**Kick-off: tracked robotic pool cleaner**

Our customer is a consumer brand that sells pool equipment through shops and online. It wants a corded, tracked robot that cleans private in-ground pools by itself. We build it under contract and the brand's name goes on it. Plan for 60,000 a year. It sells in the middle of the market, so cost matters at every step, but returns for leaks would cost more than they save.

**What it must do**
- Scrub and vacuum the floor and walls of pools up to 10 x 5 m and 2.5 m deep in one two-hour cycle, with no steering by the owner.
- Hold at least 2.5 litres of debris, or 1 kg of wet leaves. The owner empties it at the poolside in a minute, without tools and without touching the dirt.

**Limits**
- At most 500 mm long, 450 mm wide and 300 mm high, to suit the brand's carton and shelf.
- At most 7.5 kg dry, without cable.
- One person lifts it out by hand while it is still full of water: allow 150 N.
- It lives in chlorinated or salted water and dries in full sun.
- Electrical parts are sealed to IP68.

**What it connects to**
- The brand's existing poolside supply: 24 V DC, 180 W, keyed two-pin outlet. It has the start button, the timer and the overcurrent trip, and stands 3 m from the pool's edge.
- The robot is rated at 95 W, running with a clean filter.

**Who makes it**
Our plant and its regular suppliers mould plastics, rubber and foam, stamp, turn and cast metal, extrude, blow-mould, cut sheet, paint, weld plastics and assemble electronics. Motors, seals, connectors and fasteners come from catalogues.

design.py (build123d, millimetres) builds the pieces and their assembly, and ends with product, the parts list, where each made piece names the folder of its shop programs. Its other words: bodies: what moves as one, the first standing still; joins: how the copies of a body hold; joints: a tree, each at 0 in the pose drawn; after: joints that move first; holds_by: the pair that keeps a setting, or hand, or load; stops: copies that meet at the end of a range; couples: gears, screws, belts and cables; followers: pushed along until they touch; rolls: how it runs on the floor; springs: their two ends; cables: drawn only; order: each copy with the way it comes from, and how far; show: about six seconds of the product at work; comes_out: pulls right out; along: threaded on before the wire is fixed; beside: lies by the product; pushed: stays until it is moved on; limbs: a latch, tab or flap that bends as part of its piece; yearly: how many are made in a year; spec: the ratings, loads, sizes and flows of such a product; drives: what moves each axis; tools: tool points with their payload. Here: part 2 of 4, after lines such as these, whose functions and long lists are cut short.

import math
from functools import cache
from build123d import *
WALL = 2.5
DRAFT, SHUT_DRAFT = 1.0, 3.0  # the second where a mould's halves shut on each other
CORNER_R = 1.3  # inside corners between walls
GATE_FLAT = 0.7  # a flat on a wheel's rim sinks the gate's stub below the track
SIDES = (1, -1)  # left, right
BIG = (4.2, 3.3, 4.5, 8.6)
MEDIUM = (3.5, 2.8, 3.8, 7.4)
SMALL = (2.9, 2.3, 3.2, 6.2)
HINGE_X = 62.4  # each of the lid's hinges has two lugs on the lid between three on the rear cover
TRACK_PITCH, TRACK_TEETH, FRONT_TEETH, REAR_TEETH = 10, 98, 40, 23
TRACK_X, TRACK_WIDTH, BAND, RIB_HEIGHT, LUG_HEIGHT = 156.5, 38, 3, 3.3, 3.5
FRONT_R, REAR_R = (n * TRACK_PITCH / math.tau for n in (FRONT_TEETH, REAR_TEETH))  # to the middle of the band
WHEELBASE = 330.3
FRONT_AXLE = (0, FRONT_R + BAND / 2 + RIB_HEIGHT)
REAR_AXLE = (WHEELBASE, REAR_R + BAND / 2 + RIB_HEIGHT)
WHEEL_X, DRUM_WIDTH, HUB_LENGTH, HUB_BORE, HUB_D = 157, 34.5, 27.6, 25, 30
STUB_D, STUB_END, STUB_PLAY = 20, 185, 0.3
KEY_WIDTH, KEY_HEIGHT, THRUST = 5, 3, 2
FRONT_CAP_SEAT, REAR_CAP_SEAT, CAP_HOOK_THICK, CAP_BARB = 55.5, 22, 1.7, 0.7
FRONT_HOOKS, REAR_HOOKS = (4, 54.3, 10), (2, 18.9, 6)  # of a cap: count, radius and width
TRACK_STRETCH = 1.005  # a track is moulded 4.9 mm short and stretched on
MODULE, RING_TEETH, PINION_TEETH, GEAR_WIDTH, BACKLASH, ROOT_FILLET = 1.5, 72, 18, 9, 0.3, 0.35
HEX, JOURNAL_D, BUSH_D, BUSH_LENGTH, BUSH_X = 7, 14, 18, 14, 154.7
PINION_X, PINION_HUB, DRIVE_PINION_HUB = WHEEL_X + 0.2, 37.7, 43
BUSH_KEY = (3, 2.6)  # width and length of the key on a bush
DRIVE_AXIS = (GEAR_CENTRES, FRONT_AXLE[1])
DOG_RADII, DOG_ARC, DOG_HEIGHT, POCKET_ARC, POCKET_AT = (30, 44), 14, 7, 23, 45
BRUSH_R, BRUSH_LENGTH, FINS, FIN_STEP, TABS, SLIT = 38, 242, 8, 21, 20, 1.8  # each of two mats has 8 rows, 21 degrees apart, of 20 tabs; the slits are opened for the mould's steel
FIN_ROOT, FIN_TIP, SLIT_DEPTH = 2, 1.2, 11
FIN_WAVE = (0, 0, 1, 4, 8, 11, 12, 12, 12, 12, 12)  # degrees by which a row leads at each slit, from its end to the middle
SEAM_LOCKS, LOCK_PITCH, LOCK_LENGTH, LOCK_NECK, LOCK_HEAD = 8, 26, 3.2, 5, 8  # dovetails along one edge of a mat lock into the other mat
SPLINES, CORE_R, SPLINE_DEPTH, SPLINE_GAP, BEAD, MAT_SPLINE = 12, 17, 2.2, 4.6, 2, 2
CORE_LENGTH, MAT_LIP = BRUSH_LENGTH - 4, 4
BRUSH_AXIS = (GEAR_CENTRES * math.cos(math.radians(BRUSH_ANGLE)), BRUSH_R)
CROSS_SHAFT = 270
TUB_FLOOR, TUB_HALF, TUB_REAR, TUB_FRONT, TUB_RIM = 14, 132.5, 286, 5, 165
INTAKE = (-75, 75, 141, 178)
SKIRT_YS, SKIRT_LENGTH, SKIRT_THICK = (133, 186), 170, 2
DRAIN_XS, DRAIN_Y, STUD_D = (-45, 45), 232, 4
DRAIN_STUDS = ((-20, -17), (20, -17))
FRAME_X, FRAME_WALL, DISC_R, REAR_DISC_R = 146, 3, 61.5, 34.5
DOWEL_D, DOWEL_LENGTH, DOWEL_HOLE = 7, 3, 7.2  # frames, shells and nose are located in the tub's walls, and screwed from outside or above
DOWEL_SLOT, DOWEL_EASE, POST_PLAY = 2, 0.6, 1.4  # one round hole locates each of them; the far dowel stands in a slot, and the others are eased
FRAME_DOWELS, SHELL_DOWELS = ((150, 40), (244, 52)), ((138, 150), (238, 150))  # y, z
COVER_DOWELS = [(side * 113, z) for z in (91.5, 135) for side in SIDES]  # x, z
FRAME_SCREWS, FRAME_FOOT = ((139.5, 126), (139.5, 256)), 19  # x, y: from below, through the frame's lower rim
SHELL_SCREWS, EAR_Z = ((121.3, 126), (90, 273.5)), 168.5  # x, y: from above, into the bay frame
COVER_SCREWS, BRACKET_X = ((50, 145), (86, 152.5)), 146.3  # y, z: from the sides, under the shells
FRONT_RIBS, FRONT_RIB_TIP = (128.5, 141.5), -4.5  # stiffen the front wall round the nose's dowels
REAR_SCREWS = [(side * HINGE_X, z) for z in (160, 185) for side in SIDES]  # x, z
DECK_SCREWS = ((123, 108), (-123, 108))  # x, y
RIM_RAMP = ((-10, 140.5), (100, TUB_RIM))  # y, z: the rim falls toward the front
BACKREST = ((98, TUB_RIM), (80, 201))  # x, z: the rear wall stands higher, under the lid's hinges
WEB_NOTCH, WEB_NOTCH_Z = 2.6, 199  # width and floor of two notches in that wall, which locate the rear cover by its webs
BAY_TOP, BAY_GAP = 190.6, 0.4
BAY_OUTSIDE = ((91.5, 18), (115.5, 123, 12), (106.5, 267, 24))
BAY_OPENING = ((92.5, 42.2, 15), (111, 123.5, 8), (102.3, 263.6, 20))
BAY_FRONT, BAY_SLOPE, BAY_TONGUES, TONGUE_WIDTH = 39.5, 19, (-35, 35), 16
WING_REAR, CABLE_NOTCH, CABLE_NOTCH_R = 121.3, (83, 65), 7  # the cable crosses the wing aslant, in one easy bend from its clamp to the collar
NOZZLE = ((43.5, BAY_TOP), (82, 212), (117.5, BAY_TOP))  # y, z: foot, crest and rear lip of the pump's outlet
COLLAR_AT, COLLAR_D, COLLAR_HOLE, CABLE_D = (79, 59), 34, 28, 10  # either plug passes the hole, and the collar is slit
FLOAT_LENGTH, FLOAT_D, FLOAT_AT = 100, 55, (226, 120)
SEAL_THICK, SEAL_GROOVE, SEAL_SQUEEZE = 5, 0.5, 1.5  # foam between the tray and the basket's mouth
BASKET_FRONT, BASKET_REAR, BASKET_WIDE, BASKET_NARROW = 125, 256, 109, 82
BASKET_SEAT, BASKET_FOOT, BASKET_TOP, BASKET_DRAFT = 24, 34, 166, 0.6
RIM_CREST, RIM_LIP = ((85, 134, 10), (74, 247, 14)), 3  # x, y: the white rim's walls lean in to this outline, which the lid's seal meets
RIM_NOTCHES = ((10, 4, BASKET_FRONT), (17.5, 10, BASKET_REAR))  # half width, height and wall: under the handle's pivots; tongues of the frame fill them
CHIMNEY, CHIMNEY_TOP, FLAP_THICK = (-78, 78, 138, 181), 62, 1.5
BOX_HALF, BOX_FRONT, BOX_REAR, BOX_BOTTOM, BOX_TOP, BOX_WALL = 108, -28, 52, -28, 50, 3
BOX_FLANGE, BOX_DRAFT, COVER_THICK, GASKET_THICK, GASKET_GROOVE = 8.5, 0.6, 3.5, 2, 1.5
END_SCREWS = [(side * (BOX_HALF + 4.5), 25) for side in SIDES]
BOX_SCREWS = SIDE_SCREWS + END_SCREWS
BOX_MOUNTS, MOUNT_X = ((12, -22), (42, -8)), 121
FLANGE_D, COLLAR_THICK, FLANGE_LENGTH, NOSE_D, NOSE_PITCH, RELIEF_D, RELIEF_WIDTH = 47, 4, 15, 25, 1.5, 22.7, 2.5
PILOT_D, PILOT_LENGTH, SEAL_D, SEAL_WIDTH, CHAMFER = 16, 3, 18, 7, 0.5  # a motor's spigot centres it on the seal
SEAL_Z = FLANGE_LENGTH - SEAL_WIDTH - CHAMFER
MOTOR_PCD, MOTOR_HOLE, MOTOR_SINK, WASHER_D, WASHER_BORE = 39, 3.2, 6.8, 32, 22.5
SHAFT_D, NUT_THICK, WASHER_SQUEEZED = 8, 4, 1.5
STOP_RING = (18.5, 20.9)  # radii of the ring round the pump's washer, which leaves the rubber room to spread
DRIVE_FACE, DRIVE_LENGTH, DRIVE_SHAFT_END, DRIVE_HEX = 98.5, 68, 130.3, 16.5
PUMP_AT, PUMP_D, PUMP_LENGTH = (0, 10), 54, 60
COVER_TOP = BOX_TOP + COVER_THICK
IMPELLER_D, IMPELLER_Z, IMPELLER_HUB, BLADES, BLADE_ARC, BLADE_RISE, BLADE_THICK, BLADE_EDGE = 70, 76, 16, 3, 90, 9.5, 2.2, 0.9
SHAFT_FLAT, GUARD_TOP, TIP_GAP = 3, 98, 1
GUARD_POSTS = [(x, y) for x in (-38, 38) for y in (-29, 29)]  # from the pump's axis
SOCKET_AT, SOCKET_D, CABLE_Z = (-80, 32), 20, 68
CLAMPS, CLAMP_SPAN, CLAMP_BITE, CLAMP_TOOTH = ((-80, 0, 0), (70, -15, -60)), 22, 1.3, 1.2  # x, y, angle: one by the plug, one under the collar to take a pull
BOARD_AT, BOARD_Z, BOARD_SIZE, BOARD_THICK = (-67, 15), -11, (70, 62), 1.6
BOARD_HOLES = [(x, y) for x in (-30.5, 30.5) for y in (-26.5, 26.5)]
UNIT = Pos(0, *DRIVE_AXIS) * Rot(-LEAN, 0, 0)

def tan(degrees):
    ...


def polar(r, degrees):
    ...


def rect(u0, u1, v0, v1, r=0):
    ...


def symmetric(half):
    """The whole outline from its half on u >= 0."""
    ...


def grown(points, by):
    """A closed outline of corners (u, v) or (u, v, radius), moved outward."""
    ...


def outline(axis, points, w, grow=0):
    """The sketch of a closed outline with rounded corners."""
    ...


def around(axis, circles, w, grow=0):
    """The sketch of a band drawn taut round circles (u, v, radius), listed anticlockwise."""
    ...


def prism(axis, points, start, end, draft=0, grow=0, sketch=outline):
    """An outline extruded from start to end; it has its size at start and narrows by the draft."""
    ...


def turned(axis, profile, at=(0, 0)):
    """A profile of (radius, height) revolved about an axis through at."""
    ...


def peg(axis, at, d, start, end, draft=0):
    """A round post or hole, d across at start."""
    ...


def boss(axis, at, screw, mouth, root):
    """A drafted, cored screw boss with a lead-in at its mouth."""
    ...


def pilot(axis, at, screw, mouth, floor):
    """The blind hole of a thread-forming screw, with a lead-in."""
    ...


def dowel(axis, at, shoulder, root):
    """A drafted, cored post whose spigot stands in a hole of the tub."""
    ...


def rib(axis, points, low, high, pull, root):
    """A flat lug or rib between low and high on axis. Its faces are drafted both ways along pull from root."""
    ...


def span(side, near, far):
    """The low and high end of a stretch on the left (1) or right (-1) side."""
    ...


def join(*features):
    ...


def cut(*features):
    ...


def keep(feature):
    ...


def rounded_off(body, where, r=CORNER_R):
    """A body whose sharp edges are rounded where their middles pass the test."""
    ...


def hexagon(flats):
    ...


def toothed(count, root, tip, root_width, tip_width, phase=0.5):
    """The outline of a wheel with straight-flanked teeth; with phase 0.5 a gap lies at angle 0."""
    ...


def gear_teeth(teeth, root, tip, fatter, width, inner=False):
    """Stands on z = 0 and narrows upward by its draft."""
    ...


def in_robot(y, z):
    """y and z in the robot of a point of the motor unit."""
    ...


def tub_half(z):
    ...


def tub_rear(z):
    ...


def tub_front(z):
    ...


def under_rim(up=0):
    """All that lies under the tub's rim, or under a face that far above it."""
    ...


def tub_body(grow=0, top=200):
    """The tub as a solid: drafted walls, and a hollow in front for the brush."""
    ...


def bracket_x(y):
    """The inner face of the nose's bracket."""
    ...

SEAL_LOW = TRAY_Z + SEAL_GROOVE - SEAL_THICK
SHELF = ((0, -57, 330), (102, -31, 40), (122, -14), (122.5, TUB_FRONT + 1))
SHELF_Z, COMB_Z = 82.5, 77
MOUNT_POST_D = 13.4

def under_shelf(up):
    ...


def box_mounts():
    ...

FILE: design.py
def skirt_slot(y):
    return prism("z", rect(-SKIRT_LENGTH / 2 - 0.3, SKIRT_LENGTH / 2 + 0.3, y - SKIRT_THICK / 2, y + SKIRT_THICK / 2), TUB_FLOOR - 1, TUB_FLOOR + WALL + 1)


def slotted(axis, at, toward, d, start, end):
    """A hole that is drawn out both ways along its line to another."""
    reach = Vector(*toward) - Vector(*at)
    ends = [Vector(*at) + reach.normalized() * (way * DOWEL_SLOT / 2) for way in SIDES]
    return prism(axis, [(p.X, p.Y, d / 2) for p in ends], start, end, sketch=around)


def tub_holes(side, grow=0):
    """The holes in a side wall."""
    ends = span(side, TUB_HALF - WALL - 1, TUB_HALF + 6)
    holes = [(near, DOWEL_HOLE) for near, _ in (FRAME_DOWELS, SHELL_DOWELS)] + [(at, MOUNT_POST_D + POST_PLAY) for at in box_mounts()] + [(DRIVE_AXIS, JOURNAL_D + 1)] * (side > 0)
    return [peg("x", at, d + grow, *ends) for at, d in holes] + [slotted("x", far, near, DOWEL_HOLE + grow, *ends) for near, far in (FRAME_DOWELS, SHELL_DOWELS)]


def nose_holes(grow=0):
    """The holes in the front wall."""
    low_left, low_right, left, right = COVER_DOWELS
    tight, eased = DOWEL_HOLE + grow, DOWEL_HOLE + DOWEL_EASE + grow
    return [peg("y", left, tight, 0, 10), peg("y", low_left, eased, 0, 10), slotted("y", right, left, tight, 0, 10), slotted("y", low_right, low_left, eased, 0, 10)]


def backrest():
    notches = [prism("z", rect(*span(side, HINGE_X - WEB_NOTCH / 2, HINGE_X + WEB_NOTCH / 2), 265, 325), WEB_NOTCH_Z, WEB_NOTCH_Z + 5, -10) for side in SIDES]
    return prism("y", symmetric([(BACKREST[0][0], 150), *BACKREST]), 270, 320).cut(*notches)


def tongue(x, play=0):
    """Goes through the backrest, and holds the bay frame down."""
    half = TONGUE_WIDTH / 2 + play
    return prism("y", rect(x - half, x + half, TUB_RIM, TUB_RIM + WALL + play), TUB_REAR - 3, tub_rear(TUB_RIM) + play)


@cache
def make_tub():
    floor = TUB_FLOOR + WALL
    x0, x1, y0, y1 = INTAKE
    with BuildPart() as tub:
        join(tub_body(0, 205))
        ribs = [prism("x", rect(y - 1.3, y + 1.3, 72, 119 + max(y - 255, 0) / 2), -140, 140) for y in range(172, 279, 7)]  # the ribbed rear corners
        join(*((r & tub_body(2.5)) - tub_body(-WALL / 2) for r in ribs))
        cut(rounded_off(tub_body(-WALL, 210), lambda p: p.Z < 209))
        keep(under_rim() + backrest())
        for z in FRONT_RIBS:
            join(rib("z", symmetric([(120, FRONT_RIB_TIP), (132, tub_front(z)), (132, tub_front(z) + 1)]), z - 1.1, z + 1.1, "y", TUB_FRONT))
        cut(*(tongue(x, 0.2) for x in BAY_TONGUES))
        shelf = prism("z", symmetric(SHELF), SHELF_Z + 3, COMB_Z, 0.6) & under_shelf(WALL)  # hood and comb over the brush
        shelf -= prism("z", symmetric([*SHELF[:-1], (SHELF[-1][0], 20)]), SHELF_Z + 1, COMB_Z - 1, -0.6, -WALL) & under_shelf(0)
        join(shelf.cut(*(prism("y", rect(x - 0.9, x + 0.9, COMB_Z - 1, SHELF_Z - 1), -70, -15) for x in range(-102, 103, 6)), tub_body(-WALL / 2)))
        y, z, reach = tub_front(SHELF_Z), SHELF_Z + 0.3 + WALL / 2, WALL / 2 + CORNER_R
        join(prism("x", [(y + 1, z - reach - 1), (y + 1, z + reach + 1), (y - reach, z)], -120.5, 120.5))  # blends the hood into the wall
        join(prism("z", rect(x0, x1, y0, y1, 3), floor - 1, BASKET_SEAT, DRAFT, WALL))  # intake collar
        cut(prism("z", rect(x0, x1, y0, y1, 3), TUB_FLOOR - 1, BASKET_SEAT + 1, DRAFT), *(skirt_slot(y) for y in SKIRT_YS))
        for x in DRAIN_XS:
            cut(*(peg("z", (x + dx, DRAIN_Y), 14, TUB_FLOOR - 1, floor + 1) for dx in (-18, 0, 18)))
            cut(*(peg("z", (x + dx, DRAIN_Y + dy), STUD_D, TUB_FLOOR - 1, floor + 1) for dx, dy in DRAIN_STUDS))
        join(peg("z", (0, 110), 7, TUB_FLOOR, TUB_FLOOR - 3, 5))  # sprue pad
        for side in SIDES:
            for y in (166, 218):  # ribs that seat and guide the basket
                reach = basket_half(y - 1) + 0.6
                guide = [(reach - 14, floor - 1), (reach - 13, BASKET_SEAT), (reach, BASKET_SEAT), (reach + 0.5, 56), (tub_half(78) - 1.5, 78), (TUB_HALF - 1.5, floor - 1)]
                join(rib("y", [(side * x, z) for x, z in guide], y - 1.2, y + 1.2, "z", floor))
            low, high = span(side, 48.8, 51.2)
            join(rib("x", [(BASKET_REAR + 0.5, floor - 1), (BASKET_REAR + 1, 56), (tub_rear(84) - 1.5, 84), (TUB_REAR - 1.5, floor - 1)], low, high, "z", floor))
            under = [in_robot(y, BOX_BOTTOM) for y in (6, BOX_REAR - 6)]  # the motor unit's cradle, and the basket's front guide
            cradle = [(under[0][0] - 3, floor - 1), *under, (under[1][0] + 2, floor + 4), (108, floor + 4), (114, 52), (BASKET_FRONT - 0.9, 40), (BASKET_FRONT - 0.5, floor - 1)]
            join(rib("x", cradle, low, high, "z", floor))
            cut(*tub_holes(side))
            (y0, z0), (y1, z1) = COVER_SCREWS  # bosses for the nose, tied by a rib and gussets
            wall, tip = side * (tub_half(z0) - 1), side * (BRACKET_X - 1)
            join(prism("x", [(y0, z0, 1.1), (y1, z1, 1.1)], wall, tip, 0.6, sketch=around))
            for y, z in COVER_SCREWS:
                join(rib("y", [(wall, z), (tip, z), (tip, z - 4), (wall, z - 9 - (y - y0) / 3)], y - 1.1, y + 1.1, "x", wall), peg("x", (y, z), BIG[3] + 0.3, wall, side * bracket_x(y - BIG[3] / 2), 0.6))
                cut(pilot("x", (y, z), BIG, side * bracket_x(y - BIG[3] / 2), side * (bracket_x(y) - 11.4)))
            for x, y in FRAME_SCREWS:  # blocks for the side frame
                foot, wall = FRAME_FOOT + WALL, TUB_HALF - 1
                block = prism("z", [(side * u, *rest) for u, *rest in ((wall, y - 4.5), (x + 4.3, y - 4.2, 4), (x + 4.3, y + 4.2, 4), (wall, y + 4.5))], foot, foot + 15)
                block &= prism("y", [(side * u, z) for u, z in ((wall, foot), (x + 5, foot), (x + 5, foot + 13.4), (wall, foot + 13.8))], y - 5, y + 5)
                join(block - prism("z", rect(*span(side, wall - 1, x - 3.7), y - 2.4, y + 2.4), foot, foot + 11.4, DRAFT))
                cut(pilot("z", (side * x, y), BIG, foot, foot + 11.4))
        for x, y in DECK_SCREWS:  # posts for the deck, cored from below
            post = [(abs(x) - 4.3, y - 4.3, 4), (140, y - 4.3), (140, y + 4.3), (abs(x) - 4.3, y + 4.3, 4)]
            post = [(math.copysign(p[0], x), *p[1:]) for p in post]
            join(prism("z", post, TUB_RIM, floor - 1, -0.6) & tub_body(-WALL / 2))
            cut(pilot("z", (x, y), BIG, TUB_RIM, TUB_RIM - 13), prism("z", post, TUB_RIM - 15.5, TUB_FLOOR - 1, -0.6, -2))
            cut(prism("z", rect(*span(x / abs(x), abs(x) + 4.3, 138), y - 2.1, y + 2.1), TUB_RIM - WALL, TUB_RIM - 16, -0.6))
        cut(*nose_holes(), *(peg("y", at, BIG[2], TUB_REAR - 5, TUB_REAR + 7) for at in REAR_SCREWS))
    return tub.part


def bay_mound(inset=0):
    side = [(BAY_FRONT, BAY_TOP), (BAY_FRONT - (BAY_TOP - 120) * tan(BAY_SLOPE), 120), (300, 120), (300, BAY_TOP)]
    return prism("z", symmetric(BAY_OUTSIDE), BAY_TOP + 1, 130, -DRAFT, -inset) & prism("x", side, -130, 130, grow=-inset)


@cache
def make_bay_frame():
    """Lies on the tub's rim; the basket passes through it, and the pump, the plug and the cable's clamp are reached through it"""
    inset = WALL / 2
    with BuildPart() as frame:
        half, front, rear = tub_half(TUB_RIM) - inset - 0.3, tub_front(RIM_RAMP[0][1]) + inset, tub_rear(TUB_RIM) - inset
        join(prism("z", [(-half, front, 3), (half, front, 3), (half, rear, 23), (-half, rear, 23)], 130, 175) & under_rim(WALL))
        cut(prism("z", rect(-BACKREST[0][0] - 0.4, BACKREST[0][0] + 0.4, tub_rear(TUB_RIM) - WALL - 0.2, 300), 160, 175))
        join(bay_mound(), *(tongue(x) for x in BAY_TONGUES))
        cut(under_rim(), bay_mound(WALL), prism("z", symmetric(BAY_OPENING), BAY_TOP - WALL, BAY_TOP + 1))
        cut(*(peg("z", at, BIG[2], TUB_RIM - 1, TUB_RIM + 4) for at in DECK_SCREWS))
        for at in ((side * x, y) for side in SIDES for x, y in SHELL_SCREWS):
            join(peg("z", at, BIG[3], EAR_Z, EAR_Z - 13.5, 0.6))
            cut(pilot("z", at, BIG, EAR_Z, EAR_Z - 11.4))
    return frame.part


SKIRT_SECTION = symmetric([(3, 2), (3, 0), (SKIRT_THICK / 2, 0), (SKIRT_THICK / 2, -WALL), (1.6, -WALL), (0.9, -WALL - 2), (0.7, -12.5)])[::-1]


def make_skirt():
    """Rubber strip beside the intake; its head lies on z = 0"""
    with BuildPart() as skirt:
        with BuildSketch(Plane.YZ):
            Polygon(*SKIRT_SECTION, align=None)
        extrude(amount=SKIRT_LENGTH / 2, both=True)
    return skirt.part


def studded_flap(plan, studs, way):
    """A rubber flap that lies against a wall at z = 0; its barbed studs are pulled through that wall, up (1) or down (-1)."""
    r = STUD_D / 2
    stud = [(0, 0), (r, 0), (r, WALL), (r + 0.7, WALL), (r + 0.7, WALL + 0.4), (1.1, WALL + 3), (0, WALL + 3)]
    with BuildPart() as flap:
        join(prism("z", plan, 0, -way * FLAP_THICK))
        join(*(turned("z", [(u, way * z) for u, z in stud], at) for at in studs))
    return flap.part


def make_drain_flap():
    """Shuts under suction and lets the water out when the robot is lifted"""
    return studded_flap(rect(-31, 31, -24, 14, 5), DRAIN_STUDS, 1)


BEAM = ((35, FRAME_FOOT), (REAR_AXLE[0] + 19, FRAME_FOOT, 22), (REAR_AXLE[0] + 19, 66, 22), (35, 76))
ARM = ((*BRUSH_AXIS, 18.5), (-20, 72, 8))
ARM_X = 124
SKID_PLAN = ((140, 48), (180, 58), (180, 288), (140, 302))


def bush_seat(at, floor):
    """With a notch for the bush's key."""
    (y, z), (width, length) = at, BUSH_KEY
    bore = turned("x", [(0, floor), (BUSH_D / 2 - (BUSH_X - floor) * tan(0.56), floor), (BUSH_D / 2, BUSH_X - 0.5), (BUSH_D / 2 + 0.5, BUSH_X), (0, BUSH_X)], at)
    return bore + prism("x", rect(y, y + 12.5, z - width / 2 - 0.15, z + width / 2 + 0.15), BUSH_X - length - 0.2, BUSH_X)


def side_frame(driven):
    outer = FRAME_X + FRAME_WALL
    with BuildPart() as frame:
        join(prism("x", BEAM, FRAME_X, outer))
        for axle, r in ((FRONT_AXLE, DISC_R), (REAR_AXLE, REAR_DISC_R)):  # the rims guide the track's lugs from inboard; the front one guards the gears
            join(peg("x", axle, 2 * r, FRAME_X, outer), turned("x", [(r - 2.5, outer), (r, outer), (r - 0.1, TRACK_X - 0.7), (r - 2.4, TRACK_X - 0.7)], axle))
        rim = prism("x", BEAM, FRAME_X, TUB_HALF, DRAFT) - prism("x", BEAM, FRAME_X, TUB_HALF - 1, -DRAFT, -WALL)
        join(rim - tub_body(0.3) - prism("x", [(20, 0), (95, 0), (95, 90), (20, 90)], 120, 150))
        join(prism("x", [(100, 66), (288, 33.5), (288, 35.5), (100, 68)], outer, outer + 2))  # stiffening bead
        skid = [(outer - 1, FRAME_FOOT), (176, 10.5), (176, 13), (outer - 1, FRAME_FOOT + 3)]  # holds down the track's lower run
        join(prism("y", skid, 40, 310) & prism("z", SKID_PLAN, 5, 30))
        join(prism("x", ARM, FRAME_X, ARM_X, DRAFT, sketch=around))  # the brush's arm
        cut(prism("x", ARM, outer, ARM_X + WALL, DRAFT, -WALL, around))
        join(peg("x", BRUSH_AXIS, BUSH_D + 4.6, BUSH_X, ARM_X + 1, -0.6))
        cut(bush_seat(BRUSH_AXIS, ARM_X + WALL), peg("x", BRUSH_AXIS, JOURNAL_D + 1, ARM_X - 1, outer))
        if driven:
            join(peg("x", DRIVE_AXIS, BUSH_D + 5, FRAME_X, BUSH_X, 0.6), peg("x", DRIVE_AXIS, BUSH_D + 5, FRAME_X, tub_half(80) + 0.3, 0.6))
            cut(bush_seat(DRIVE_AXIS, TUB_HALF))
        for axle in (FRONT_AXLE, REAR_AXLE):
            r, shoulder = STUB_D / 2, WHEEL_X - THRUST - 0.15
            stub = [(0, outer), (13, outer), (12.9, shoulder), (r, shoulder), (r - 0.3, STUB_END - 0.8), (r - 1, STUB_END), (7.4, STUB_END), (7.2, 172), (4.5, 172), (4.3, STUB_END), (0, STUB_END)]
            join(turned("x", stub, axle))
            cut(turned("x", [(0, FRAME_X), (10.2, FRAME_X), (10, shoulder - 2.5), (7.4, shoulder - 2.5), (7.1, 169.5), (0, 169.5)], axle), pilot("x", axle, BIG, STUB_END, 172))
            join(rib("z", rect(171, STUB_END - 0.2, axle[0] + 4, axle[0] + 8), axle[1] - 0.9, axle[1] + 0.9, "x", 171))  # keys the retaining disc
        join(*(dowel("x", (y, z), tub_half(z + BIG[3] / 2), FRAME_X) for y, z in FRAME_DOWELS))
        cut(*(peg("z", at, BIG[2], FRAME_FOOT - 1, FRAME_FOOT + WALL + 1) for at in FRAME_SCREWS))
        for at in box_mounts():  # hollow posts that reach through the tub to the motor box
            join(peg("x", at, MOUNT_POST_D + 0.1, FRAME_X, MOUNT_X, 0.6))
            cut(peg("x", at, 9.2, outer + 8, MOUNT_X + WALL, 0.6), peg("x", at, BIG[2], MOUNT_X - 1, MOUNT_X + 4))
    return frame.part


@cache
def make_left_frame():
    return side_frame(driven=True)


@cache
def make_right_frame():
    with BuildPart() as frame:
        add(mirror(side_frame(driven=False), Plane.YZ, mode=Mode.PRIVATE))
    return frame.part


# ---------------------------------------------------------------- running gear: z points outward from the wheels' inner faces

def wheel_hub(web):
    """Widest at the web."""
    r = HUB_D / 2 + web * tan(0.6)
    hub = turned("z", [(HUB_BORE / 2 + 0.4, 0), (HUB_D / 2, 0), (r, web), (r - (HUB_LENGTH - web) * tan(0.6), HUB_LENGTH), (HUB_BORE / 2 - 0.45, HUB_LENGTH), (HUB_BORE / 2, 0.5)])
    return hub - prism("z", rect(-20, 20, -KEY_WIDTH / 2 - 0.1, KEY_WIDTH / 2 + 0.1), -1, KEY_HEIGHT)


def drum_teeth(count, pitch_r):
    tip = pitch_r - BAND / 2
    return toothed(count, tip - LUG_HEIGHT - 0.3, tip, 3.3, 2.7)


def sector(arc, grow=0):
    """The plan of a dog, or of its pocket, about the x axis."""
    inner, outer = DOG_RADII
    return [polar(r, side * arc / 2) for r, side in ((inner - grow, -1), (outer + grow, -1), (outer + grow, 1), (inner - grow, 1))]


def hook_windows(hooks, web):
    """Windows in a wheel's web for the hooks of its cap; the air leaves by them too."""
    count, r, width = hooks
    return [Rot(0, 0, 360 * k / count) * prism("z", rect(r - 2.9, r + 0.05, -width / 2 - 0.5, width / 2 + 0.5), web - 0.01, web + WALL + 0.01) for k in range(count)]


GEAR_WEB = GEAR_WIDTH + 1.1
DRUM_Z = GEAR_WEB + WALL + 0.3
FRONT_WEB, REAR_WEB = DRUM_Z + DOG_HEIGHT, HUB_LENGTH - WALL
RING_ROOT, RING_RIM, RING_HUB = MODULE * (RING_TEETH / 2 + 1.25), FRONT_R - BAND / 2 - LUG_HEIGHT - 0.4, HUB_D + 5.4
VENT_R, VENT_D = 49.5, 7  # flood and drain the front wheels


@cache
def make_ring_gear():
    """Runs on the front wheel's hub and turns the wheel by its dog"""
    top = GEAR_WEB + WALL
    with BuildPart() as gear:
        join(peg("z", (0, 0), 2 * RING_RIM, 0, top, 0.6))
        cut(gear_teeth(RING_TEETH, MODULE * (RING_TEETH / 2 - 0.8), RING_ROOT, BACKLASH / 2, GEAR_WEB, inner=True))
        join(peg("z", (0, 0), RING_HUB + 0.2, top, 0.1, 0.6), prism("z", sector(DOG_ARC), top, top + DOG_HEIGHT, 0.6))
        bore = HUB_D / 2 + 0.1
        cut(turned("z", [(0, 0), (bore + 0.4, 0), (bore, 0.5), (bore + (top - 1) * tan(0.6), top - 0.5), (bore + 0.6, top), (0, top)]))
        cut(prism("z", sector(DOG_ARC), GEAR_WEB, top + DOG_HEIGHT - WALL, DRAFT, -WALL))
        with PolarLocations(VENT_R - 2, 6, 30):
            cut(peg("z", (0, 0), VENT_D, GEAR_WEB, top))
        cut(prism("z", rect(-RING_RIM - 5, GATE_FLAT - RING_RIM, -15, 15), 0, top, -0.6))
    return gear.part


@cache
def make_front_wheel():
    seat, web = FRONT_CAP_SEAT, FRONT_WEB
    with BuildPart() as wheel:
        join(prism("z", drum_teeth(FRONT_TEETH, FRONT_R), DRUM_Z, DRUM_WIDTH, 0.55))
        cut(peg("z", (0, 0), 2 * seat + 0.4, DRUM_WIDTH, web + WALL, DRAFT), peg("z", (0, 0), 2 * seat + 0.4, DRUM_Z, web, DRAFT), peg("z", (0, 0), HUB_D - 2, 0, DRUM_WIDTH))
        join(wheel_hub(web + 1), turned("z", [(20, web), (20.15, DRUM_Z), (21.85, DRUM_Z), (22, web)]))  # this ring holds the gear in
        with PolarLocations(0, 1, POCKET_AT):  # the dog's pocket
            join(prism("z", sector(POCKET_ARC, 3), web, DRUM_Z + 0.2, 0.6) - prism("z", sector(DOG_ARC), web, DRUM_Z, -0.6, 0.05))
        with PolarLocations(0, 8, 22.5):
            join(rib("y", [(14, web + 1), (seat + 1.2, web + 1), (seat + 1.2, 29), (14, HUB_LENGTH - 0.5)], -0.9, 0.9, "z", web + WALL))
        with PolarLocations(VENT_R + 2, 4, 45):
            cut(peg("z", (0, 0), VENT_D, web, web + WALL))
        cut(*hook_windows(FRONT_HOOKS, web))
    return wheel.part


@cache
def make_rear_wheel():
    face, tip, seat, web = DRUM_WIDTH + 3, REAR_R - BAND / 2, REAR_CAP_SEAT, REAR_WEB
    with BuildPart() as wheel:
        join(prism("z", drum_teeth(REAR_TEETH, REAR_R), DRUM_WIDTH, 0, 0.55), peg("z", (0, 0), 2 * tip - 0.2, DRUM_WIDTH, face))
        cut(turned("z", [(0, 0), (tip - 6.2, 0), (tip - 6.8, DRUM_WIDTH - 1), (seat + 2.9, DRUM_WIDTH - 1), (seat + 2.7, web), (0, web)]))
        cut(turned("z", [(0, HUB_LENGTH), (seat, HUB_LENGTH), (seat + 0.1, face - 0.4), (seat + 0.5, face), (0, face)]))
        cut(turned("z", [(seat + 2.7, face), (seat + 3.4, face - 1.2), (tip - 4.2, face - 1.2), (tip - 3.5, face)]), peg("z", (0, 0), HUB_D - 2, 0, face))
        join(wheel_hub(web + 1))
        cut(*hook_windows(REAR_HOOKS, web))
        cut(*(prism("z", rect(tip - 0.1 - GATE_FLAT, tip + 5, -12, 12), DRUM_WIDTH, end, -0.55) for end in (0, face)))
    return wheel.part


def cap_hook(hooks, length):
    """Hangs from z = 0 and catches behind the web: it goes in over a ramp of 17 degrees, and is prised out over one of 45"""
    _, r, width = hooks
    crest = -length - CAP_BARB
    back = r - CAP_HOOK_THICK
    hook = [(back - 0.2, 0.5), (r - 0.15, 0.5), (r, -length), (r + CAP_BARB, crest), (r + CAP_BARB, crest - 0.3), (r - 0.3, crest - 3.6), (back, crest - 3.6)]
    return rib("y", hook, -width / 2, width / 2, "z", 0)


def cap_spigot(seat, depth, hooks):
    """Centres a cap; it is parted at the hooks."""
    count, _, width = hooks
    ring = turned("z", [(seat - 2, 0.5), (seat - 1.85, -depth), (seat - 0.7, -depth), (seat - 0.25, 0.7 - depth), (seat - 0.15, 0.5)])
    return ring.cut(*(Rot(0, 0, 360 * k / count) * prism("z", rect(0, 70, -width / 2 - 2, width / 2 + 2), 1, -depth - 1, -DRAFT) for k in range(count)))


FRONT_HOOK_LENGTH, REAR_HOOK_LENGTH, PRY_WIDTH = DRUM_WIDTH - FRONT_WEB, DRUM_WIDTH + 1 - REAR_WEB, 8

FRONT_PRY_WIDTH, CAP_GATE_FLAT = 14, 0.4  # a front cap's notch also clears the wheel's gate; a flat sinks a rear cap's own


def make_front_cap():
    r = FRONT_R - BAND / 2 - 0.2
    with BuildPart() as cap:
        with BuildSketch(Plane.XZ):
            Polygon((0, 0), (r, 0), (r, 2.3), (r - 1, 3.5), (r - 4.5, 3.5), (r - 5.7, 2.3), (3, 2.3), (2, 1.7), (0, 1.7), align=None)
        revolve(axis=Axis.Z)
        join(cap_spigot(FRONT_CAP_SEAT + 0.2, 3, FRONT_HOOKS))
        with PolarLocations(0, FRONT_HOOKS[0]):
            join(cap_hook(FRONT_HOOKS, FRONT_HOOK_LENGTH))
            cut(prism("z", rect(r - 4.5, r + 1, -FRONT_PRY_WIDTH / 2, FRONT_PRY_WIDTH / 2), 0, 1.3))  # pry notches behind the rim
    return cap.part


def make_rear_cap():
    r, (_, hook_r, width) = REAR_CAP_SEAT - 0.1, REAR_HOOKS
    opening = prism("z", rect(hook_r - 0.75, r + 1, -PRY_WIDTH / 2, PRY_WIDTH / 2), 0, 3) - prism("z", rect(0, hook_r - 0.15, -width / 2, width / 2), 0, 3)
    with BuildPart() as cap:
        with BuildSketch(Plane.XZ):
            Polygon((0, 0), (r, 0), (r, 1.4), (r - 0.6, 2), (11, 2), (10.5, 1.5), (10, 2), (0, 2), align=None)
        revolve(axis=Axis.Z)
        join(cap_spigot(REAR_CAP_SEAT, DRUM_WIDTH + 1 - HUB_LENGTH, REAR_HOOKS))
        with PolarLocations(0, REAR_HOOKS[0]):
            join(cap_hook(REAR_HOOKS, REAR_HOOK_LENGTH))
            cut(opening)  # to pry at
        cut(*(prism("z", rect(-10, 10, r - CAP_GATE_FLAT, r + 2), 0, end, -0.6) for end in (3, -10)))
    return cap.part


def make_wheel_bushing():
    bore = (STUB_D + STUB_PLAY) / 2
    with BuildPart() as bushing:
        with BuildSketch(Plane.XZ):
            Polygon((bore + 0.5, -THRUST), (RING_HUB / 2, -THRUST), (RING_HUB / 2, 0), (HUB_BORE / 2 - 0.15, 0), (HUB_BORE / 2 - 0.6, HUB_LENGTH - 0.5), (HUB_BORE / 2 - 1.1, HUB_LENGTH), (bore - 0.28, HUB_LENGTH), (bore, 0.5 - THRUST), align=None)
        revolve(axis=Axis.Z)
        with PolarLocations(HUB_BORE / 2 + 0.6, 2):  # two teeth key it in the hub
            Box(3, KEY_WIDTH, KEY_HEIGHT - 0.2, align=(Align.CENTER, Align.CENTER, Align.MIN))
    return bushing.part


def make_retaining_disc():
    with BuildPart() as disc:
        with BuildSketch(Plane.XZ):
            Polygon((BIG[2] / 2, 0), (4.8, 0), (5, -2), (6.9, -2), (7.1, 0), (HUB_D / 2, 0), (HUB_D / 2, WALL - 0.5), (HUB_D / 2 - 0.5, WALL), (BIG[2] / 2, WALL), align=None)
        revolve(axis=Axis.Z)
        cut(prism("z", rect(4, 8, -1.05, 1.05), -3, 0))  # over the axle's key
    return disc.part


def pinion(hub, shaft_end):
    """The teeth stand on z = 0; the hub below them is the journal, and ends in a hexagon socket for a shaft that reaches to this x."""
    pitch, r, socket = MODULE * PINION_TEETH / 2, JOURNAL_D / 2, shaft_end + 0.5 - PINION_X
    with BuildPart() as gear:
        join(gear_teeth(PINION_TEETH, pitch - 1.25 * MODULE, pitch + MODULE, -BACKLASH / 2, GEAR_WIDTH))
        join(turned("z", [(0, 0), (r, 0), (r - hub * tan(0.55), 0.6 - hub), (r - 1, -hub), (0, -hub)]))
        cut(turned("z", [(0, GEAR_WIDTH), (7.6, GEAR_WIDTH), (7.5, 3), (4, 3), (3.6, socket + WALL), (0, socket + WALL)]))
        cut(prism("z", hexagon(HEX + 0.02), socket, -hub, -0.5), peg("z", (0, 0), 9.4, -hub, 1 - hub, 45))
    return gear.part


@cache
def make_pinion():
    return pinion(PINION_HUB, CROSS_SHAFT / 2)


@cache
def make_drive_pinion():
    return pinion(DRIVE_PINION_HUB, DRIVE_SHAFT_END)


def make_pinion_bush():
    bore = JOURNAL_D / 2 + 0.12
    with BuildPart() as bush:
        with BuildSketch(Plane.XZ):
            Polygon((bore - 0.15, -BUSH_LENGTH), (BUSH_D / 2 - 0.6, -BUSH_LENGTH), (BUSH_D / 2 - 0.18, 0.8 - BUSH_LENGTH), (BUSH_D / 2 - 0.05, 0), (11, 0), (11, THRUST), (bore + 0.5, THRUST), (bore, THRUST - 0.5), align=None)
        revolve(axis=Axis.Z)
        join(prism("z", rect(8, 10.8, -BUSH_KEY[0] / 2, BUSH_KEY[0] / 2), -BUSH_KEY[1], 0))
    return bush.part


def make_cross_shaft():
    """Turns the brush and carries the drive to the right-hand wheel"""
    with BuildPart() as shaft:
        with BuildSketch():
            RegularPolygon(HEX / 2, 6, major_radius=False)
        extrude(amount=CROSS_SHAFT / 2, both=True)
    return shaft.part


def core_splines():
    root = CORE_R - SPLINE_DEPTH
    return toothed(SPLINES, root, CORE_R, *(math.tau * r / SPLINES - SPLINE_GAP for r in (root, CORE_R)))


def core_hollows():
    return [hexagon(HEX + 0.1)] + [[polar(r, 60 * k + a) for r, a in ((6.8, 11), (12.4, 6), (12.4, 30), (12.4, 54), (6.8, 49))] for k in range(6)]


def make_brush_core():
    with BuildPart() as core:
        with BuildSketch():
            Polygon(*core_splines(), align=None)
            for hollow in core_hollows():
                Polygon(*hollow, align=None, mode=Mode.SUBTRACT)
        extrude(amount=CORE_LENGTH / 2, both=True)
    return core.part


MAT_R = CORE_R + WALL


def fin_station(slit, side):
    """The turn of a row, and the height, at the upper (1) or lower (-1) edge of a slit."""
    return max(FIN_WAVE) / 2 - FIN_WAVE[min(slit, TABS - slit)], (slit - TABS / 2) * BRUSH_LENGTH / TABS + side * SLIT / 2


def fin_row():
    """One waved row of tabs on a common root, about angle 0."""
    tip = math.sqrt(BRUSH_R**2 - FIN_TIP**2 / 4)
    blade = [(MAT_R - 1, -FIN_ROOT / 2), (tip, -FIN_TIP / 2), (tip, FIN_TIP / 2), (MAT_R - 1, FIN_ROOT / 2)]
    stations = [fin_station(k + end, 1 - 2 * end) for k in range(TABS) for end in (0, 1)]
    row = Solid.make_loft([Rot(0, 0, turn) * outline("z", blade, z) for turn, z in stations], ruled=True)
    return row.cut(*(Rot(0, 0, turn) * prism("z", rect(BRUSH_R - SLIT_DEPTH, BRUSH_R + 1, -3, 3), z, z + SLIT) for turn, z in stations[1:-1:2]))


def seam_locks(side, way, grow=0):
    """Dovetails that stand out (way -1) from a mat's edge, or go into it (1)."""
    ends = ((0, LOCK_NECK), (way * LOCK_LENGTH, LOCK_HEAD))
    heights = (LOCK_PITCH * (k - (SEAM_LOCKS - 1) / 2) for k in range(SEAM_LOCKS))
    return [prism("y", [(x, z + up * width / 2) for up in SIDES for x, width in ends[::up]], 0, side * (MAT_R + 1), grow=grow) for z in heights]


@cache
def make_brush_mat():
    """Half of the brush's soft mat, round +x."""
    half, key = BRUSH_LENGTH / 2, SPLINE_GAP / 2 - 0.05
    with BuildPart() as mat:
        lip = [(MAT_R, half), (CORE_R - MAT_LIP, half), (CORE_R - MAT_LIP, CORE_LENGTH / 2 + 0.1), (CORE_R, CORE_LENGTH / 2 + 0.05)]  # laps over the core's end
        join(turned("z", lip + [(r, -z) for r, z in lip[::-1]]))
        beads = [rect(0, key, *span(side, CORE_R - BEAD, CORE_R + 1)) for side in SIDES]  # they snap into the core's splines and take the torque
        join(*(prism("z", bead, -half, half) for bead in beads))
        keep(prism("z", rect(0, BRUSH_R, -BRUSH_R, BRUSH_R), -half, half).fuse(*seam_locks(1, -1)))
        cut(*seam_locks(-1, 1, 0.1))
        with PolarLocations(0, FINS, -FIN_STEP * (FINS - 1) / 2, FIN_STEP * FINS):
            join(fin_row())
    return mat.part


TRACK_SLOPE = 2 * math.atan2(FRONT_R - REAR_R, WHEELBASE)  # of the upper run, in radians
TRACK_SPAN = WHEELBASE / TRACK_STRETCH
TRACK_ENDS = [((WHEELBASE + way * TRACK_SPAN) / 2, r / TRACK_STRETCH + BAND / 2 + RIB_HEIGHT, r / TRACK_STRETCH) for way, r in ((-1, FRONT_R), (1, REAR_R))]  # y, z, radius
TRACK_RUNS = (TRACK_ENDS[0][2] * (math.pi + TRACK_SLOPE), TRACK_SPAN, TRACK_ENDS[1][2] * (math.pi - TRACK_SLOPE), TRACK_SPAN)
TRACK_STEP = sum(TRACK_RUNS) / TRACK_TEETH


def on_track(s):
    """The plane on the band's middle at s along it, from its front end over the front wheel; its z points outward."""
    arc, run, back, _ = TRACK_RUNS
    s = (s + arc / 2) % sum(TRACK_RUNS)
    if s < arc + run:
        *centre, r = TRACK_ENDS[0]
        angle, on = min(s, arc) / r, max(s - arc, 0)
    else:
        *centre, r = TRACK_ENDS[1]
        angle, on = math.pi + TRACK_SLOPE + min(s - arc - run, back) / r, max(s - arc - run - back, 0)
    out, ahead = Vector(0, -math.sin(angle), -math.cos(angle)), Vector(0, -math.cos(angle), math.sin(angle))
    return Plane(Vector(0, *centre) + out * r + ahead * on, (1, 0, 0), out)


@cache
def make_track():
    """Lies round the two axles, from x = 0 outward. It has its moulded length, and so reaches 1.1 mm into each wheel."""
    inner, outer = -BAND / 2, BAND / 2
    with BuildPart() as track:
        join(prism("x", TRACK_ENDS, 0, TRACK_WIDTH, 0, outer, around))
        cut(prism("x", TRACK_ENDS, 0, TRACK_WIDTH, 0, inner, around))
        with Locations(*(on_track(k * TRACK_STEP).location for k in range(TRACK_TEETH))):
            join(prism("x", symmetric([(2.7, inner + 0.4), (1.9, inner - LUG_HEIGHT)]), 0, DRUM_WIDTH + WHEEL_X - TRACK_X - 0.3))
        tread = prism("x", symmetric([(2.6, outer - 0.4), (1.2, outer + RIB_HEIGHT)]), 0, TRACK_WIDTH)
        tread &= prism("y", [(0, 0), (TRACK_WIDTH, 0), (TRACK_WIDTH, outer + 0.5), (TRACK_WIDTH - 3.5, 5), (3.5, 5), (0, outer + 0.5)], -5, 5)
        with Locations(*(on_track(k * TRACK_STEP).location for k in range(0, TRACK_TEETH, 2))):
            join(tread)
    return track.part


def make_cable_collar():
    r, rim, bore = COLLAR_HOLE / 2, COLLAR_D / 2, CABLE_D / 2 - 0.1
    with BuildPart() as collar:
        with BuildSketch(Plane.XZ):
            under = [(bore + 0.1, -6), (bore + 2.5, -6), (bore + 3, -1), (r - 3, -1), (r - 2.5, -7), (r - 0.8, -7), (r + 0.8, -WALL - 0.9), (r + 0.8, -WALL - 0.2), (r, -WALL - 0.2)]
            Polygon(*under, (r, 0), (rim, 0), (rim, 1.5), (rim - 1, 2.5), (bore + 2.5, 3), (bore + 0.8, 1.5), (bore, -1.5), align=None)
        revolve(axis=Axis.Z)
        cut(prism("z", rect(-0.6, 0.6, 0, rim + 1), 0, -8, -DRAFT), prism("z", rect(-0.6, 0.6, 0, rim + 1), 0, 4))  # it is opened here and laid round the cable
    return collar.part


def egg(inset):
    """Half of the float's body, over z = 0 and along y."""
    with BuildPart(mode=Mode.PRIVATE) as half:
        with BuildSketch():
            Ellipse(FLOAT_D / 2 - inset, FLOAT_LENGTH / 2 + 2 - 1.5 * inset)
            Rectangle(FLOAT_D, FLOAT_LENGTH, align=(Align.MAX, Align.CENTER), mode=Mode.INTERSECT)
        revolve(axis=Axis.Y, revolution_arc=180)
    return half.part


def make_float_half():
    """Two halves are welded round the cable: ribs in a flooded channel grip it, between two sealed chambers."""
    r, end = CABLE_D / 2, FLOAT_LENGTH / 2
    with BuildPart() as half:
        join(egg(0))
        cut(egg(2))
        walls = [rib("x", rect(-end, end, 0, 30), *span(side, r + 0.4, r + 2.2), "z", 30) for side in SIDES]
        grips = [rib("y", rect(-r - 1, r + 1, 0, 30), y - 0.9, y + 0.9, "z", 30) for y in (-32, -12, 12, 32)]
        join(*(feature & egg(1) for feature in walls + grips))
        for y in (-22, 22):  # tabs locate the other half
            join(prism("z", rect(r + 1, r + 4, y - 4, y + 4), 25, 0, 0.6) & egg(1), prism("z", rect(r + 2, r + 3.6, y - 3, y + 3), 0, -2, DRAFT))
        cut(peg("y", (0, 0), CABLE_D - 0.6, -end - 1, end + 1), peg("z", (0, 0), 5, 20, 30))
    return half.part


# ---------------------------------------------------------------- motor unit

def box_plan(r=5):
    return rect(-BOX_HALF, BOX_HALF, BOX_FRONT, BOX_REAR, r)


def box_body(inset=0):
    side = [(BOX_FRONT - 0.2, BOX_TOP + 5), (BOX_FRONT + 1.4, BOX_BOTTOM, 25), (BOX_REAR - 1.4, BOX_BOTTOM, 5), (BOX_REAR + 0.2, BOX_TOP + 5)]
    return prism("z", box_plan(), BOX_TOP + inset, BOX_BOTTOM - 1, BOX_DRAFT, -inset) & prism("x", side, -120, 120, grow=-inset)


BOX_SEAT_X = DRIVE_FACE + COLLAR_THICK + WASHER_SQUEEZED  # the flats for the flange's washer and nut
BOX_PAD_X = BOX_SEAT_X + 3.75


@cache
def make_motor_box():
    floor = BOX_BOTTOM + BOX_WALL
    with BuildPart() as box:
        join(box_body())
        lip = symmetric([(BOX_HALF - 8, BOX_TOP - 4), (BOX_HALF + 12, BOX_TOP - 3.6), (BOX_HALF + 12, BOX_TOP)])
        join(prism("z", box_plan(2), BOX_TOP, BOX_TOP - 5, DRAFT, BOX_FLANGE) & prism("y", lip, -60, 80))
        for x, y in BOX_SCREWS:  # each post hangs on the nearest wall by a neck
            reach = BOX_HALF - (2 if (x, y) in END_SCREWS else 9)
            neck = (min(max(x, -reach), reach), min(max(y, BOX_FRONT + 2), BOX_REAR - 2), 1.5)
            join(prism("z", [(x, y, MEDIUM[3] / 2), neck], BOX_TOP - 1, BOX_TOP - 14, DRAFT, sketch=around))
        join(peg("x", (0, 0), 38, BOX_HALF - 2, BOX_PAD_X))
        for side in SIDES:
            join(*(boss("x", at, BIG, side * MOUNT_X, side * (BOX_HALF - 2)) for at in BOX_MOUNTS))
        cut(box_body(BOX_WALL))
        land = [(BOX_SEAT_X, floor - 1), (BOX_SEAT_X, WASHER_D / 2 + 1), (BOX_HALF - 2, WASHER_D / 2 + 3), (BOX_HALF - 2, floor - 1)]
        join(prism("y", land, -18.5, 18.5) & box_body(BOX_WALL / 2))  # square to the shaft, with no draft
        cut(peg("x", (0, 0), NOSE_D + 0.4, BOX_HALF - 6, BOX_HALF + 2))
        cut(prism("z", box_plan(), BOX_TOP - GASKET_GROOVE, BOX_TOP + 1, grow=1.6), *(pilot("z", at, MEDIUM, BOX_TOP, BOX_TOP - 12) for at in BOX_SCREWS))
        stop = DRIVE_FACE + COLLAR_THICK
        for y in (-19, 19):  # the flange's collar stops on these, with its washer squeezed
            join(rib("y", [(stop, floor - 1), (stop, 13), (BOX_HALF - 2, 16), (BOX_HALF - 2, floor - 1)], y - 1.1, y + 1.1, "z", floor) & box_body(BOX_WALL / 2))
        for dx, dy in BOARD_HOLES:
            join(boss("z", (BOARD_AT[0] + dx, BOARD_AT[1] + dy), SMALL, BOARD_Z, BOX_BOTTOM + 1) & box_body(BOX_WALL / 2))
        for x in (44, 68):  # saddles that take the gearmotor's torque
            saddle = [(2, floor - 1), (BOX_REAR - 2, floor - 1), (BOX_REAR - 2, 6), (36, 6), (4, -19)]
            join((rib("x", saddle, x - 1.1, x + 1.1, "z", floor) & box_body(BOX_WALL / 2)) - prism("x", GEARHEAD, 30, 100, grow=0.05, sketch=around))
    return box.part


GASKET_OUTSIDE, GASKET_INSIDE = grown(box_plan(), 0.75), grown(box_plan(), -2.25)


def make_box_gasket():
    with BuildPart() as gasket:
        with BuildSketch():
            add(Face(outline("z", GASKET_OUTSIDE, 0)))
            add(Face(outline("z", GASKET_INSIDE, 0)), mode=Mode.SUBTRACT)
        extrude(amount=GASKET_THICK)
    return gasket.part


def guard_posts():
    return [(PUMP_AT[0] + x, PUMP_AT[1] + y) for x, y in GUARD_POSTS]


CLAMP_PLACES = [Pos(x, y) * Rot(0, 0, angle) for x, y, angle in CLAMPS]


def clamp_posts():
    return [tuple((place * Pos(side * CLAMP_SPAN / 2, 0)).position)[:2] for place in CLAMP_PLACES for side in SIDES]


@cache
def make_box_cover():
    with BuildPart() as cover:
        join(prism("z", box_plan(2), BOX_TOP, COVER_TOP, DRAFT, BOX_FLANGE))
        join(prism("z", box_plan(), BOX_TOP, BOX_TOP - 4, 3, -BOX_WALL - 0.2) - prism("z", box_plan(), BOX_TOP, BOX_TOP - 5, -DRAFT, -BOX_WALL - 2.4))  # locating lip
        for y in (-16, 12, 40):  # ribs against the water's pressure
            join(rib("y", [(44, COVER_TOP - 1), (108, COVER_TOP - 1), (102, COVER_TOP + 7), (46, COVER_TOP + 7)], y - 1.1, y + 1.1, "z", COVER_TOP))
        inner, outer = STOP_RING
        join(turned("z", [(inner, BOX_TOP), (inner, BOX_TOP - WASHER_SQUEEZED), (outer, BOX_TOP - WASHER_SQUEEZED), (outer, BOX_TOP)], PUMP_AT))  # the flange's collar stops here
        for at in guard_posts():
            join(peg("z", at, 8, GUARD_TOP - WALL, COVER_TOP, -1.5))
            cut(pilot("z", at, MEDIUM, GUARD_TOP - WALL, GUARD_TOP - WALL - 13), peg("z", at, 4.2, GUARD_TOP - WALL - 15.5, BOX_TOP, -1.5))
        cradle = prism("z", rect(-CLAMP_SPAN / 2 + 2, CLAMP_SPAN / 2 - 2, -4.4, 4.4), COVER_TOP, CABLE_Z - 2, 0.6)  # two ribs; the clamp's tooth kinks the cable between them
        cradle = cradle.cut(prism("z", rect(-6.5, 6.5, -2.2, 2.2), COVER_TOP, CABLE_Z, -0.6), peg("y", (0, CABLE_Z), CABLE_D, -5, 5))
        join(*(place * cradle for place in CLAMP_PLACES), *(boss("z", at, MEDIUM, CABLE_Z - 0.5, COVER_TOP) for at in clamp_posts()))
        cut(peg("z", PUMP_AT, NOSE_D + 0.4, BOX_TOP - 1, COVER_TOP + 1), peg("z", SOCKET_AT, SOCKET_D + 0.4, BOX_TOP - 1, COVER_TOP + 1))
        cut(*(peg("z", at, MEDIUM[2], BOX_TOP - 1, COVER_TOP + 1) for at in BOX_SCREWS))
    return cover.part


def make_cable_clamp():
    """A saddle over the cable, whose axis is y."""
    with BuildPart() as clamp:
        with BuildSketch(Plane.XY.offset(-0.5)):
            SlotCenterToCenter(CLAMP_SPAN, 9)
            with GridLocations(CLAMP_SPAN, 1, 2, 1):
                Circle(MEDIUM[2] / 2, mode=Mode.SUBTRACT)
        extrude(amount=WALL)
        join(peg("y", (0, -CLAMP_BITE), CABLE_D + 5, -4.5, 4.5) & prism("z", rect(-8, 8, -4.5, 4.5), -0.5, 9, DRAFT))
        r = CABLE_D / 2
        cut(turned("y", [(0, -6), (r + 1.2, -6), (r, -3), (r, -1.3), (r - CLAMP_TOOTH, -0.3), (r - CLAMP_TOOTH, 0.3), (r, 1.3), (r, 3), (r + 1.2, 6), (0, 6)], (0, -CLAMP_BITE)))
    return clamp.part


def flange_outside():
    r, root, relief = NOSE_D / 2, RELIEF_D / 2, COLLAR_THICK + RELIEF_WIDTH
    return [(FLANGE_D / 2, 0), (FLANGE_D / 2, COLLAR_THICK), (root, COLLAR_THICK), (root, relief), (r, relief), (r, FLANGE_LENGTH - 1), (r - 1, FLANGE_LENGTH)]


def flange_inside():
    seal, seat = SEAL_D / 2, PILOT_D / 2
    return [(seal + CHAMFER, FLANGE_LENGTH), (seal, FLANGE_LENGTH - CHAMFER), (seal, SEAL_Z), (seat, SEAL_Z), (seat, CHAMFER), (seat + CHAMFER, 0)]


@cache
def make_motor_flange():
    """Carries a motor and its lip seal; the M25 x 1.5 nose goes through the wall and gives the heat to the water."""
    with BuildPart() as flange:
        with BuildSketch(Plane.XZ):
            Polygon(*flange_outside(), *flange_inside(), align=None)
        revolve(axis=Axis.Z)
        with Locations((0, 0, COLLAR_THICK)):
            with GridLocations(MOTOR_PCD, 1, 2, 1):
                CounterSinkHole(MOTOR_HOLE / 2, MOTOR_SINK / 2, COLLAR_THICK, 90)
    return flange.part


def make_flange_washer():
    with BuildPart() as washer:
        with BuildSketch():
            Circle(WASHER_D / 2)
            Circle(WASHER_BORE / 2, mode=Mode.SUBTRACT)  # stretched over the thread, it centres itself on the relief
        extrude(amount=GASKET_THICK)
    return washer.part


def blade_section(r0, r1, angle, low, high):
    return Wire.make_polygon([(*polar(r, angle), z) for r, z in ((r0, low), (r1, low), (r1, high), (r0, high))])


def blade_height(angle):
    return 0.4 + BLADE_RISE * (1 - angle / BLADE_ARC)


def blade_faces(angle):
    """The heights of a blade's two faces: it thins toward both edges."""
    taper = (BLADE_THICK - BLADE_EDGE) / 2 * (2 * angle / BLADE_ARC - 1) ** 2
    return blade_height(angle) + taper, blade_height(angle) + BLADE_THICK - taper


def under_blade(r, low, end, grow=0):
    """What lies under a blade's middle, behind a face that leans down from its trailing edge."""
    below = Solid.make_loft([blade_section(9.9, r, a, low, blade_height(a) + BLADE_THICK / 2) for a in range(-30, end + 1, 10)])
    return below.split(Plane((0, 0.1 - grow, blade_height(0)), z_dir=(0, 1, -tan(SHUT_DRAFT))), Keep.TOP)


@cache
def make_impeller():
    """Lifts the water when it turns anticlockwise, seen from above."""
    top = IMPELLER_HUB + WALL
    with BuildPart() as impeller:
        with BuildSketch(Plane.XZ):
            Polygon((0, 0), (6.3, 0), (6.5, top - WALL), (8.6, top - WALL), (8.8, 0), (11, 0), (10.8, top - 0.6), (10.2, top), (0, top), align=None)
        revolve(axis=Axis.Z)
        blade = Solid.make_loft([blade_section(9.8, IMPELLER_D / 2, a, *blade_faces(a)) for a in range(0, BLADE_ARC + 1, 10)])
        root = under_blade(13, -1, BLADE_ARC) & peg("z", (0, 0), 22.8, 0, top, -DRAFT)  # under a blade the hub is drafted the other way
        with PolarLocations(0, BLADES):
            join(blade, root)
        bore = peg("z", (0, 0), SHAFT_D + 0.2, 0, IMPELLER_HUB, 0.5) & prism("z", rect(-6, SHAFT_FLAT + 0.15, -6, 6), 0, IMPELLER_HUB, 0.5)
        cut(bore, peg("z", (0, 0), 4.4, 0, top))
    return impeller.part


GUARD_R = IMPELLER_D / 2 + TIP_GAP
POST_R = 5.3
CHAMBER = [circle for side in SIDES for circle in (*((side * GUARD_POSTS[-1][0], side * end * GUARD_POSTS[-1][1], POST_R) for end in (-1, 1)), (0, 0, GUARD_R + 2.2))]  # over the impeller


@cache
def make_impeller_guard():
    """A ring with a bell mouth and a cage of bars under it, hanging from its flange at z = 0."""
    depth = GUARD_TOP - IMPELLER_Z + 3
    with BuildPart() as guard:
        with BuildSketch(Plane.XZ):
            Polygon((GUARD_R, 0), (GUARD_R + 0.4, 2.5 - depth), (GUARD_R + 1.8, -depth), (GUARD_R + 2.6, -depth), (GUARD_R + 3, 0), align=None)
        revolve(axis=Axis.Z)
        with PolarLocations(0, 20):
            join(prism("z", rect(GUARD_R + 0.5, GUARD_R + 2.55, -1.3, 1.3), 3 - depth, COVER_TOP + 2 - GUARD_TOP, 0.7))
        join(prism("z", CHAMBER, 0, -WALL, 0, 1.2, around) - peg("z", (0, 0), 2 * GUARD_R + WALL, -4, 1))
        cut(*(peg("z", at, MEDIUM[2], -4, 1) for at in GUARD_POSTS))
    return guard.part


GUARD_PLACE = UNIT * Pos(*PUMP_AT, GUARD_TOP)


def under_wing(down=0, ahead=0):
    """All that lies under the impeller cover's level top and ahead of the basket, in the guard's frame."""
    return GUARD_PLACE.inverse() * prism("x", rect(-60, WING_REAR - ahead, 60, BAY_TOP - down), -160, 160)


def under_nozzle():
    """All that lies under the nozzle's roof and its mouth, in the guard's frame."""
    return GUARD_PLACE.inverse() * prism("x", [(NOZZLE[0][0], BAY_TOP - 1), (NOZZLE[-1][0], BAY_TOP - 1), *NOZZLE[::-1]], -60, 60)


def in_guard(y, z=BAY_TOP - WALL / 2):
    """y and z in the guard's frame of a point of the robot."""
    p = (GUARD_PLACE.inverse() * Pos(0, y, z)).position
    return p.Y, p.Z


@cache
def make_impeller_cover():
    """A chamber and a nozzle, which turns the jet into the lid's duct, on a wing that fills the front of the bay. It is unscrewed after the deck."""
    opening = [(x, in_guard(y)[0], r) for x, y, r in BAY_OPENING]
    foot, crest = (Vector(*in_guard(*corner)) for corner in NOZZLE[:2])
    rear, level = in_guard(WING_REAR, BAY_TOP - WALL)
    with BuildPart() as cover:
        join(prism("z", symmetric(opening), 0, 60, grow=-BAY_GAP) - under_wing(WALL, -20))
        join(prism("z", CHAMBER, 0, 60, -0.6, 0, around))
        post_x, post_y = GUARD_POSTS[-1]
        apron = [(post_x - 1, rear), (post_x - 1, post_y), (post_x + 4, post_y), (post_x + 4, rear - 2.2), (102, rear - 2.2), (102, rear)]
        join(*(prism("z", [(side * x, y) for x, y in apron], level + 1, level - 18, 0.6) for side in SIDES))  # they lead the rising basket past the wing's edge
        keep(under_wing())
        join(prism("z", CHAMBER, 20, 60, 0.6, 0.2, around) & under_nozzle())
        roof = [(p.X, p.Y - 3.3) for p in (foot, crest)]
        flow = prism("x", [(-45, -1), (45, -1), (45, 60), (crest.X + 0.2, 60), roof[1], roof[0], (-45, roof[0][1])], -60, 60)
        ahead_of_lip = GUARD_PLACE.inverse() * prism("x", rect(0, NOZZLE[-1][0] + 1, 100, 240), -60, 60)
        vanes = [rib("x", [(-24, 34), (0, 26), (45, 24), (45, 60), (-24, 60)], x - 0.85, x + 0.85, "z", 55) for x in (11.6 * (k - 2.5) for k in range(6))]  # straighten the jet and keep fingers out
        wells = [prism("z", rect(*span(math.copysign(1, x), abs(x) - POST_R, 55), *span(math.copysign(1, y), abs(y) - POST_R, 50), 4), 0, 60, -0.6) for x, y in GUARD_POSTS]
        cut((prism("z", CHAMBER, 0, 60, 0.6, -2, around) & flow & ahead_of_lip).cut(*vanes, *wells))
        for at in GUARD_POSTS:
            cut(peg("z", at, 7, WALL, 60, -0.6), peg("z", at, MEDIUM[2], -1, 4))
        x, y = CABLE_NOTCH[0], in_guard(CABLE_NOTCH[1])[0]
        cut(prism("z", [(x + 20, y, CABLE_NOTCH_R), (x, y, CABLE_NOTCH_R)], 0, 60, sketch=around))
    return cover.part


BOARD_PLAN = rect(-BOARD_SIZE[0] / 2, BOARD_SIZE[0] / 2, -BOARD_SIZE[1] / 2, BOARD_SIZE[1] / 2, 2)


def make_board():
    with BuildPart() as board:
        with BuildSketch():
            add(Face(outline("z", BOARD_PLAN, 0)))
            with Locations(*BOARD_HOLES):
                Circle(SMALL[2] / 2, mode=Mode.SUBTRACT)
        extrude(amount=BOARD_THICK)
    return board.part


# ---------------------------------------------------------------- filter basket

def basket_half(y):
    return BASKET_WIDE + (BASKET_NARROW - BASKET_WIDE) * (y - BASKET_FRONT) / (BASKET_REAR - BASKET_FRONT)


BASKET_PLAN = symmetric([(BASKET_WIDE, BASKET_FRONT, 7), (BASKET_NARROW, BASKET_REAR, 7)])


def basket_body(inset=0):
    return prism("z", BASKET_PLAN, BASKET_SEAT - inset, BASKET_TOP - inset, BASKET_DRAFT, -inset)


RIM_TOP = SEAL_LOW + SEAL_SQUEEZE


def rim_body(inset=0):
    """Stands flush on the frame and leans in to its crest."""
    flush = -(BASKET_TOP - BASKET_SEAT) * tan(BASKET_DRAFT) - inset
    foot, knee = (outline("z", BASKET_PLAN, z, flush - lean) for z, lean in ((BASKET_TOP, 0), (BASKET_TOP + RIM_LIP - inset / 2, 0.1)))
    return Solid.make_loft([foot, knee, outline("z", symmetric(RIM_CREST), RIM_TOP, -inset)], ruled=True)


def tongue_room():
    """Opens the frame's top under its tongues."""
    return prism("z", BASKET_PLAN, BASKET_SEAT, BASKET_TOP, BASKET_DRAFT, -WALL)


def rim_notches(play=0):
    return [prism("z", rect(-half, half, y - 10, y + 10), BASKET_TOP, BASKET_TOP + high + play, 5, play) for half, high, y in RIM_NOTCHES]
